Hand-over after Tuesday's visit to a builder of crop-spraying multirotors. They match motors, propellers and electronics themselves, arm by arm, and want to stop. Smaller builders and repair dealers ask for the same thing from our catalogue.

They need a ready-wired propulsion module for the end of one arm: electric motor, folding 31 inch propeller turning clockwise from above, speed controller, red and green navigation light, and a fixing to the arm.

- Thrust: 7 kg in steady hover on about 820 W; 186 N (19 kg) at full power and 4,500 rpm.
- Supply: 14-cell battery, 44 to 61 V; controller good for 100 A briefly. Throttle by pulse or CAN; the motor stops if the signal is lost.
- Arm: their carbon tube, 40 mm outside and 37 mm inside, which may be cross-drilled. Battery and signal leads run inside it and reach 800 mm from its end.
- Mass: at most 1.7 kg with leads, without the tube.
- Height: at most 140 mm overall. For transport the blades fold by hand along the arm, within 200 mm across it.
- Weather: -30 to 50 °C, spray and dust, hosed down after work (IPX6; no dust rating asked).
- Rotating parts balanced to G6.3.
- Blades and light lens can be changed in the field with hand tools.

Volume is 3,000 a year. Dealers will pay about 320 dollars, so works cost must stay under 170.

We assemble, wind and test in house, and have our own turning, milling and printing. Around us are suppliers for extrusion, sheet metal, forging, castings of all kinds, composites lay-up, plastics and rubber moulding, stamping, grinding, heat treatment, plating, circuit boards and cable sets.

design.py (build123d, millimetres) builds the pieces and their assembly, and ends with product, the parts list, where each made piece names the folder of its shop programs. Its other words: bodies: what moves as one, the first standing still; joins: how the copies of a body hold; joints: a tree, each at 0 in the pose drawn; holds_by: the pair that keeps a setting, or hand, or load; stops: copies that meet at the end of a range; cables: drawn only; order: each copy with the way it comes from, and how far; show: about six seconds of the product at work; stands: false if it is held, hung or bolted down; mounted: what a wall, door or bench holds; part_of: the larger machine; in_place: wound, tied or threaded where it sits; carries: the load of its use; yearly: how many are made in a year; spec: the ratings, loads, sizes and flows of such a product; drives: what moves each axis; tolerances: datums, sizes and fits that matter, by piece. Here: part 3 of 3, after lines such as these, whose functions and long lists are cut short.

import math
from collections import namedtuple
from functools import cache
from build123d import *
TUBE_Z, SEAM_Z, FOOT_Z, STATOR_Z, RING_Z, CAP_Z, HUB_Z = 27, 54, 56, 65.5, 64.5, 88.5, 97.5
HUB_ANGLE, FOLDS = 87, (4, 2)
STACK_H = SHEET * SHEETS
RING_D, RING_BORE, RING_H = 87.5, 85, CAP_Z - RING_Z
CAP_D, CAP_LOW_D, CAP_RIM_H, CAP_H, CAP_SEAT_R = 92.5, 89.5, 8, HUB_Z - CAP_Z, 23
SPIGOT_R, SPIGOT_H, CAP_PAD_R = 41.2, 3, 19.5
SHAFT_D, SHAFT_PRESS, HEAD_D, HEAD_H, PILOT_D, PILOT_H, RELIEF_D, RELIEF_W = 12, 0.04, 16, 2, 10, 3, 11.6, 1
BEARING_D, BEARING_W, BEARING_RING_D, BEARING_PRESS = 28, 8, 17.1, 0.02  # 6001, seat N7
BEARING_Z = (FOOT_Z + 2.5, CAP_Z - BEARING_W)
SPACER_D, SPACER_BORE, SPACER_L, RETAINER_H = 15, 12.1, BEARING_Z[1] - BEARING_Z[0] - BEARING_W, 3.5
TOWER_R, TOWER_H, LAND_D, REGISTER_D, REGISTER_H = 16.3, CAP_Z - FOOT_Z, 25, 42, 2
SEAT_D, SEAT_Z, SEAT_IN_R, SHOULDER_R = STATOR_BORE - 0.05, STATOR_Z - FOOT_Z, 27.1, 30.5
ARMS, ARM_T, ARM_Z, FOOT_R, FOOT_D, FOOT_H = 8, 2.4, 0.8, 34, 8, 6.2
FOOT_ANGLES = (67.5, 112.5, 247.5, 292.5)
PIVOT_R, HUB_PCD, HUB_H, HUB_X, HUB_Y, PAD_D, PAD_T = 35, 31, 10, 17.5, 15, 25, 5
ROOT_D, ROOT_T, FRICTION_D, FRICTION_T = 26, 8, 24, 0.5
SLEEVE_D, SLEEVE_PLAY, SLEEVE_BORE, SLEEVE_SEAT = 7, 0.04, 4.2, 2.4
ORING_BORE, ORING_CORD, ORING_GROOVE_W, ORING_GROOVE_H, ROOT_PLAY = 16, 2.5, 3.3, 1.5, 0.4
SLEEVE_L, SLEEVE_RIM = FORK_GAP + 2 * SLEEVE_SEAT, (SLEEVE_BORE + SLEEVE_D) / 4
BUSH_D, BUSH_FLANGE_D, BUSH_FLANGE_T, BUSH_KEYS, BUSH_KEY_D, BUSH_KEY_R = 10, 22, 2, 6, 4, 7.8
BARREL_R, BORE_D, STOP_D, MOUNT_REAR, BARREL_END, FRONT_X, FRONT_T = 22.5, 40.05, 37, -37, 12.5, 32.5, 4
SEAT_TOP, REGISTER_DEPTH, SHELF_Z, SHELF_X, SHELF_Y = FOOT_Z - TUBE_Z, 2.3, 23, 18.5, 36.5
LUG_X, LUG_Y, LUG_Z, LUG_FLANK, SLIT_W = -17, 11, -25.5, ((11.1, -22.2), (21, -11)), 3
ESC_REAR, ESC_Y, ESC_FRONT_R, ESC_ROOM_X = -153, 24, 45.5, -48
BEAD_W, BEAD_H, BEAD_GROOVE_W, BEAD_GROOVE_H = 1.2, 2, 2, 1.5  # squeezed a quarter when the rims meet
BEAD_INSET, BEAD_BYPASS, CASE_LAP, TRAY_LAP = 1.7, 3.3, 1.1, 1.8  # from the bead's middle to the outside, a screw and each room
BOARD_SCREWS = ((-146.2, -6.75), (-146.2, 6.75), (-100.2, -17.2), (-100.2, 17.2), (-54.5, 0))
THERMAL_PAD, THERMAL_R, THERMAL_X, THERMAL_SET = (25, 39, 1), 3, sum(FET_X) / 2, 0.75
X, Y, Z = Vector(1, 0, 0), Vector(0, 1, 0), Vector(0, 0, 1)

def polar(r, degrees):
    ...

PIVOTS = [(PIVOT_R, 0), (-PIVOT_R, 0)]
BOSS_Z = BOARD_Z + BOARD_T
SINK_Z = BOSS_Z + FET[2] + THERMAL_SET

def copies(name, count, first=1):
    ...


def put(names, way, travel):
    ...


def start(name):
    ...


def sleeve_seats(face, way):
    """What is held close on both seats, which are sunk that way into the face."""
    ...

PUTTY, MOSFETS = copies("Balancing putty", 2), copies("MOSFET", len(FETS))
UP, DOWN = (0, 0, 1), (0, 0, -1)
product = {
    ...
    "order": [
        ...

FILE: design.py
        {"group": "board", "steps": [start("Controller board-1"), put(MOSFETS, UP, 5), put(copies("Bus capacitor", 6), UP, 15)]},
        # The leads are threaded through the gasket and soldered to the board before it goes in
        # The gasket's block dams the notch while the potting cures
        {"group": "controller", "steps": [
            start("Controller case-1"), put("Thermal pad-1", DOWN, 15), put("@board", DOWN, 25), put(copies("Board screw", 5), DOWN, 12),
            put("Controller gasket-1", DOWN, 10), {"put": ["Potting-1"], "in_place": "poured"},
            put("Controller tray-1", DOWN, 10), put(copies("Case screw", 4), DOWN, 16), put("Saddle pad-1", DOWN, 8)]},
        *[{"group": f"blade {k}", "steps": [start(f"Root bush-{k}"), put(f"Root core-{k}", UP, 10), put(f"Propeller blade-{k}", UP, 15)]} for k in (1, 2)],  # two shots
        # Blades are weighed about their bushes and paired within 10 g mm; the built propeller is balanced on an expanding mandrel in its pilot bore to 0.8 g mm, with the blades pulled out in line,
        # by scraping the heavier blade's underside, and is replaced whole
        {"group": "propeller", "steps": [
            start("Propeller hub-1"), put(copies("Pivot lock nut", 2), DOWN, 8), put(copies("Pivot sleeve", 2), UP, 12), put(copies("Friction O-ring", 2), UP, 15),
            put(["Friction washer-1", "Friction washer-3"], UP, 15), put("@blade 1", UP, 25), put("@blade 2", UP, 25),
            put(["Friction washer-2", "Friction washer-4"], UP, 8), put("Hub bridge-1", UP, 10),
            put(copies("Pivot washer", 2), UP, 5), put(copies("Pivot wave washer", 2), UP, 5), put(copies("Pivot bolt", 2), UP, 28)]},
        start("Mount-1"),
        # The light board comes wired and tested; its half of the plug goes through the pad and the front plate
        put("Light seal-1", X, 10), put(copies("Light spacer", 2), X, 10), put("Light thermal pad-1", X, 10), put("Light board-1", X, 10), put(copies("Light screw", 2), X, 12),
        put("@controller", UP, 30), put(copies("Controller screw", 2), DOWN, 14), put("Lead clamp-1", UP, 12), put(copies("Lead clamp screw", 2), UP, 12),
        # With the motor stood on its front edge the gutters lie open: the connectors' halves are mated and sealed over them, and laid in
        put(["Light plug-1", "Phase connector-3"], UP, 15), put(copies("Phase connector", 2), UP, 10),
        put("@motor", UP, 20), put(copies("Motor screw", 4), DOWN, 15),
        put("Tube strap-1", DOWN, 30), put("Carbon tube-1", -X, 170), put(copies("Clamp screw", 3), -Y, 35), put(copies("Strap screw", 2), UP, 30),
        put("Tube lock screw-1", -Y, 20), put("Tube lock screw-2", Y, 20),
        put("Cover-1", DOWN, 65), put(["Cover spacer-1", "Cover spacer-3"], -Y, 20), put(["Cover spacer-2", "Cover spacer-4"], Y, 20),
        put(["Cover screw-1", "Cover screw-3"], -Y, 20), put(["Cover screw-2", "Cover screw-4"], Y, 20),
        put("Lens-1", X, 20), put("Underside plate-1", DOWN, 10), put(copies("Plate screw", 2), DOWN, 12),
        # Both plugs are on their leads, and are fed through the tube as it goes on
        put("Signal plug-1", -X, 90), put("Power plug-1", -X, 50),
        put("@propeller", UP, 30), put(copies("Hub screw", 4), UP, 25),
    ],
    "show": [{"move": {"fold 1": 80, "fold 2": -82}, "seconds": 1.2}, {"move": {"fold 1": -FOLDS[0], "fold 2": -FOLDS[1], "rotor": 180}, "seconds": 1.3},
             {"light": True, "seconds": 0.3}, {"move": {"rotor": 2160}, "seconds": 3.2, "steady": True}],
    "tolerances": {
        "Motor base": {"general": "ISO 2768-mK", "datums": [[*polar(FOOT_R + 3, FOOT_ANGLES[0]), 0], [REGISTER_D / 2, 0, -REGISTER_H / 2]],
                       "features": [*[{"at": [0, 0, z - FOOT_Z + BEARING_W / 2], "d": BEARING_D - BEARING_PRESS, "size": "JS7", "position": 0.04, "ra": 0.8} for z in BEARING_Z],
                                    *[{"at": [LAND_D / 2 + 0.7, 0, z - FOOT_Z], "place": 0.02} for z in (BEARING_Z[0] + BEARING_W, BEARING_Z[1])],
                                    {"at": [SEAT_D / 2, 0, SEAT_Z + STACK_H / 2], "size": "h8", "position": 0.05},
                                    {"at": [REGISTER_D / 2, 0, -REGISTER_H / 2], "size": "h8"}]},
        "Mount": {"general": "ISO 2768-mK", "datums": [[0, SHELF_Y - 3, SEAT_TOP], [0, REGISTER_D / 2, SEAT_TOP - REGISTER_DEPTH / 2]],
                  "features": [{"at": [0, REGISTER_D / 2, SEAT_TOP - REGISTER_DEPTH / 2], "size": "H9"}, {"at": [LUG_X, 0, BORE_D / 2], "size": "H8"}]},
        "Bearing spacer": {"general": "ISO 2768-mK", "datums": [[SPACER_D / 2 - 0.8, 0, 0], [0, 0, SPACER_L / 2]],
                           "features": [{"at": [SPACER_D / 2 - 0.8, 0, SPACER_L], "place": 0.02}]},
        "Rotor shaft": {"general": "ISO 2768-mK", "datums": [[HEAD_D / 2 - 1, 0, CAP_H - HEAD_H], [SHAFT_D / 2, 0, -BEARING_W]],
                        "features": [*[{"at": [SHAFT_D / 2, 0, z], "size": "js6", "ra": 0.4} for z in (-BEARING_W, CAP_H / 3)],
                                     {"at": [PILOT_D / 2, 0, CAP_H + PILOT_H / 2], "size": "js6", "position": 0.005, "ra": 0.4}]},
        "Fan cap": {"general": "ISO 2768-mK", "datums": [[CAP_SEAT_R - 2, 0, CAP_H], [0, 0, CAP_H / 3]],
                    "features": [{"at": [0, 0, CAP_H / 3], "size": "H7"}, {"at": [RING_BORE / 2, 0, -SPIGOT_H / 2], "size": "h7", "position": 0.03}]},
        "Rotor ring": {"general": "ISO 2768-mK", "datums": [[RING_D / 2 - 0.5, 0, RING_H], [RING_BORE / 2, 0, RING_H / 2]],
                       "features": [{"at": [RING_BORE / 2, 0, RING_H / 2], "size": "H7"}, {"at": [RING_D / 2, 0, RING_H / 2], "size": "js9", "position": 0.03}]},
        # These keep the fork's play between 0.15 and 0.65, and the O-ring's squeeze between 0.3 and 0.9
        "Propeller hub": {"general": "ISO 2768-mK", "datums": [[HUB_PCD / 2, 0, HUB_H], [0, 0, HUB_H / 2]],
                          "features": [{"at": [0, 0, HUB_H / 2], "size": "H6"}, *sleeve_seats(HUB_H, -1),
                                       *[{"at": [x, (ORING_BORE + ORING_CORD) / 2, HUB_H - ORING_GROOVE_H], "place": 0.03} for x, _ in PIVOTS]]},
        "Hub bridge": {"general": "ISO 2768-mK", "datums": [[PIVOT_R, PAD_D / 3, 0], [PIVOT_R, 0, SLEEVE_SEAT / 2]], "features": sleeve_seats(0, 1)},
        "Pivot sleeve": {"general": "ISO 2768-mK", "datums": [[SLEEVE_RIM, 0, 0], [SLEEVE_D / 2, 0, SLEEVE_L / 2]],
                         "features": [{"at": [SLEEVE_D / 2, 0, SLEEVE_L / 2], "size": "js7", "ra": 0.4}, {"at": [SLEEVE_RIM, 0, SLEEVE_L], "place": 0.03}]},
        "Root bush": {"general": "ISO 2768-mK", "datums": [[BUSH_D / 2 - 0.5, 0, ROOT_T / 2], [0, 0, 0]],
                      "features": [{"at": [0, 0, 0], "size": "H8"}, {"at": [BUSH_D / 2 - 0.5, 0, -ROOT_T / 2], "place": 0.03}]},
        "Controller case": {"general": "ISO 2768-mK", "datums": [[THERMAL_X, ESC_Y - 1, 0]],
                            "features": [{"at": [THERMAL_X, 0, SINK_Z], "place": 0.03}, *[{"at": [x + 2, y, BOSS_Z], "place": 0.03} for x, y in BOARD_SCREWS]]},
        "Controller tray": {"general": "ISO 2768-mK", "datums": [[THERMAL_X, ESC_Y - 0.3, 0]],
                            "features": [{"at": [THERMAL_X, ESC_Y - BEAD_INSET, -BEAD_GROOVE_H], "place": 0.05}]},
    },
    # Watts are those at 7 kg, and 3,900 at full thrust; the rating is IPX6, with no figure for dust
    "spec": {"grams": 1400, "volts": 52, "watts": 820, "ip": 56, "celsius": [-30, 50], "rpm": 4500, "use": "aircraft, outdoor, wet"},
}
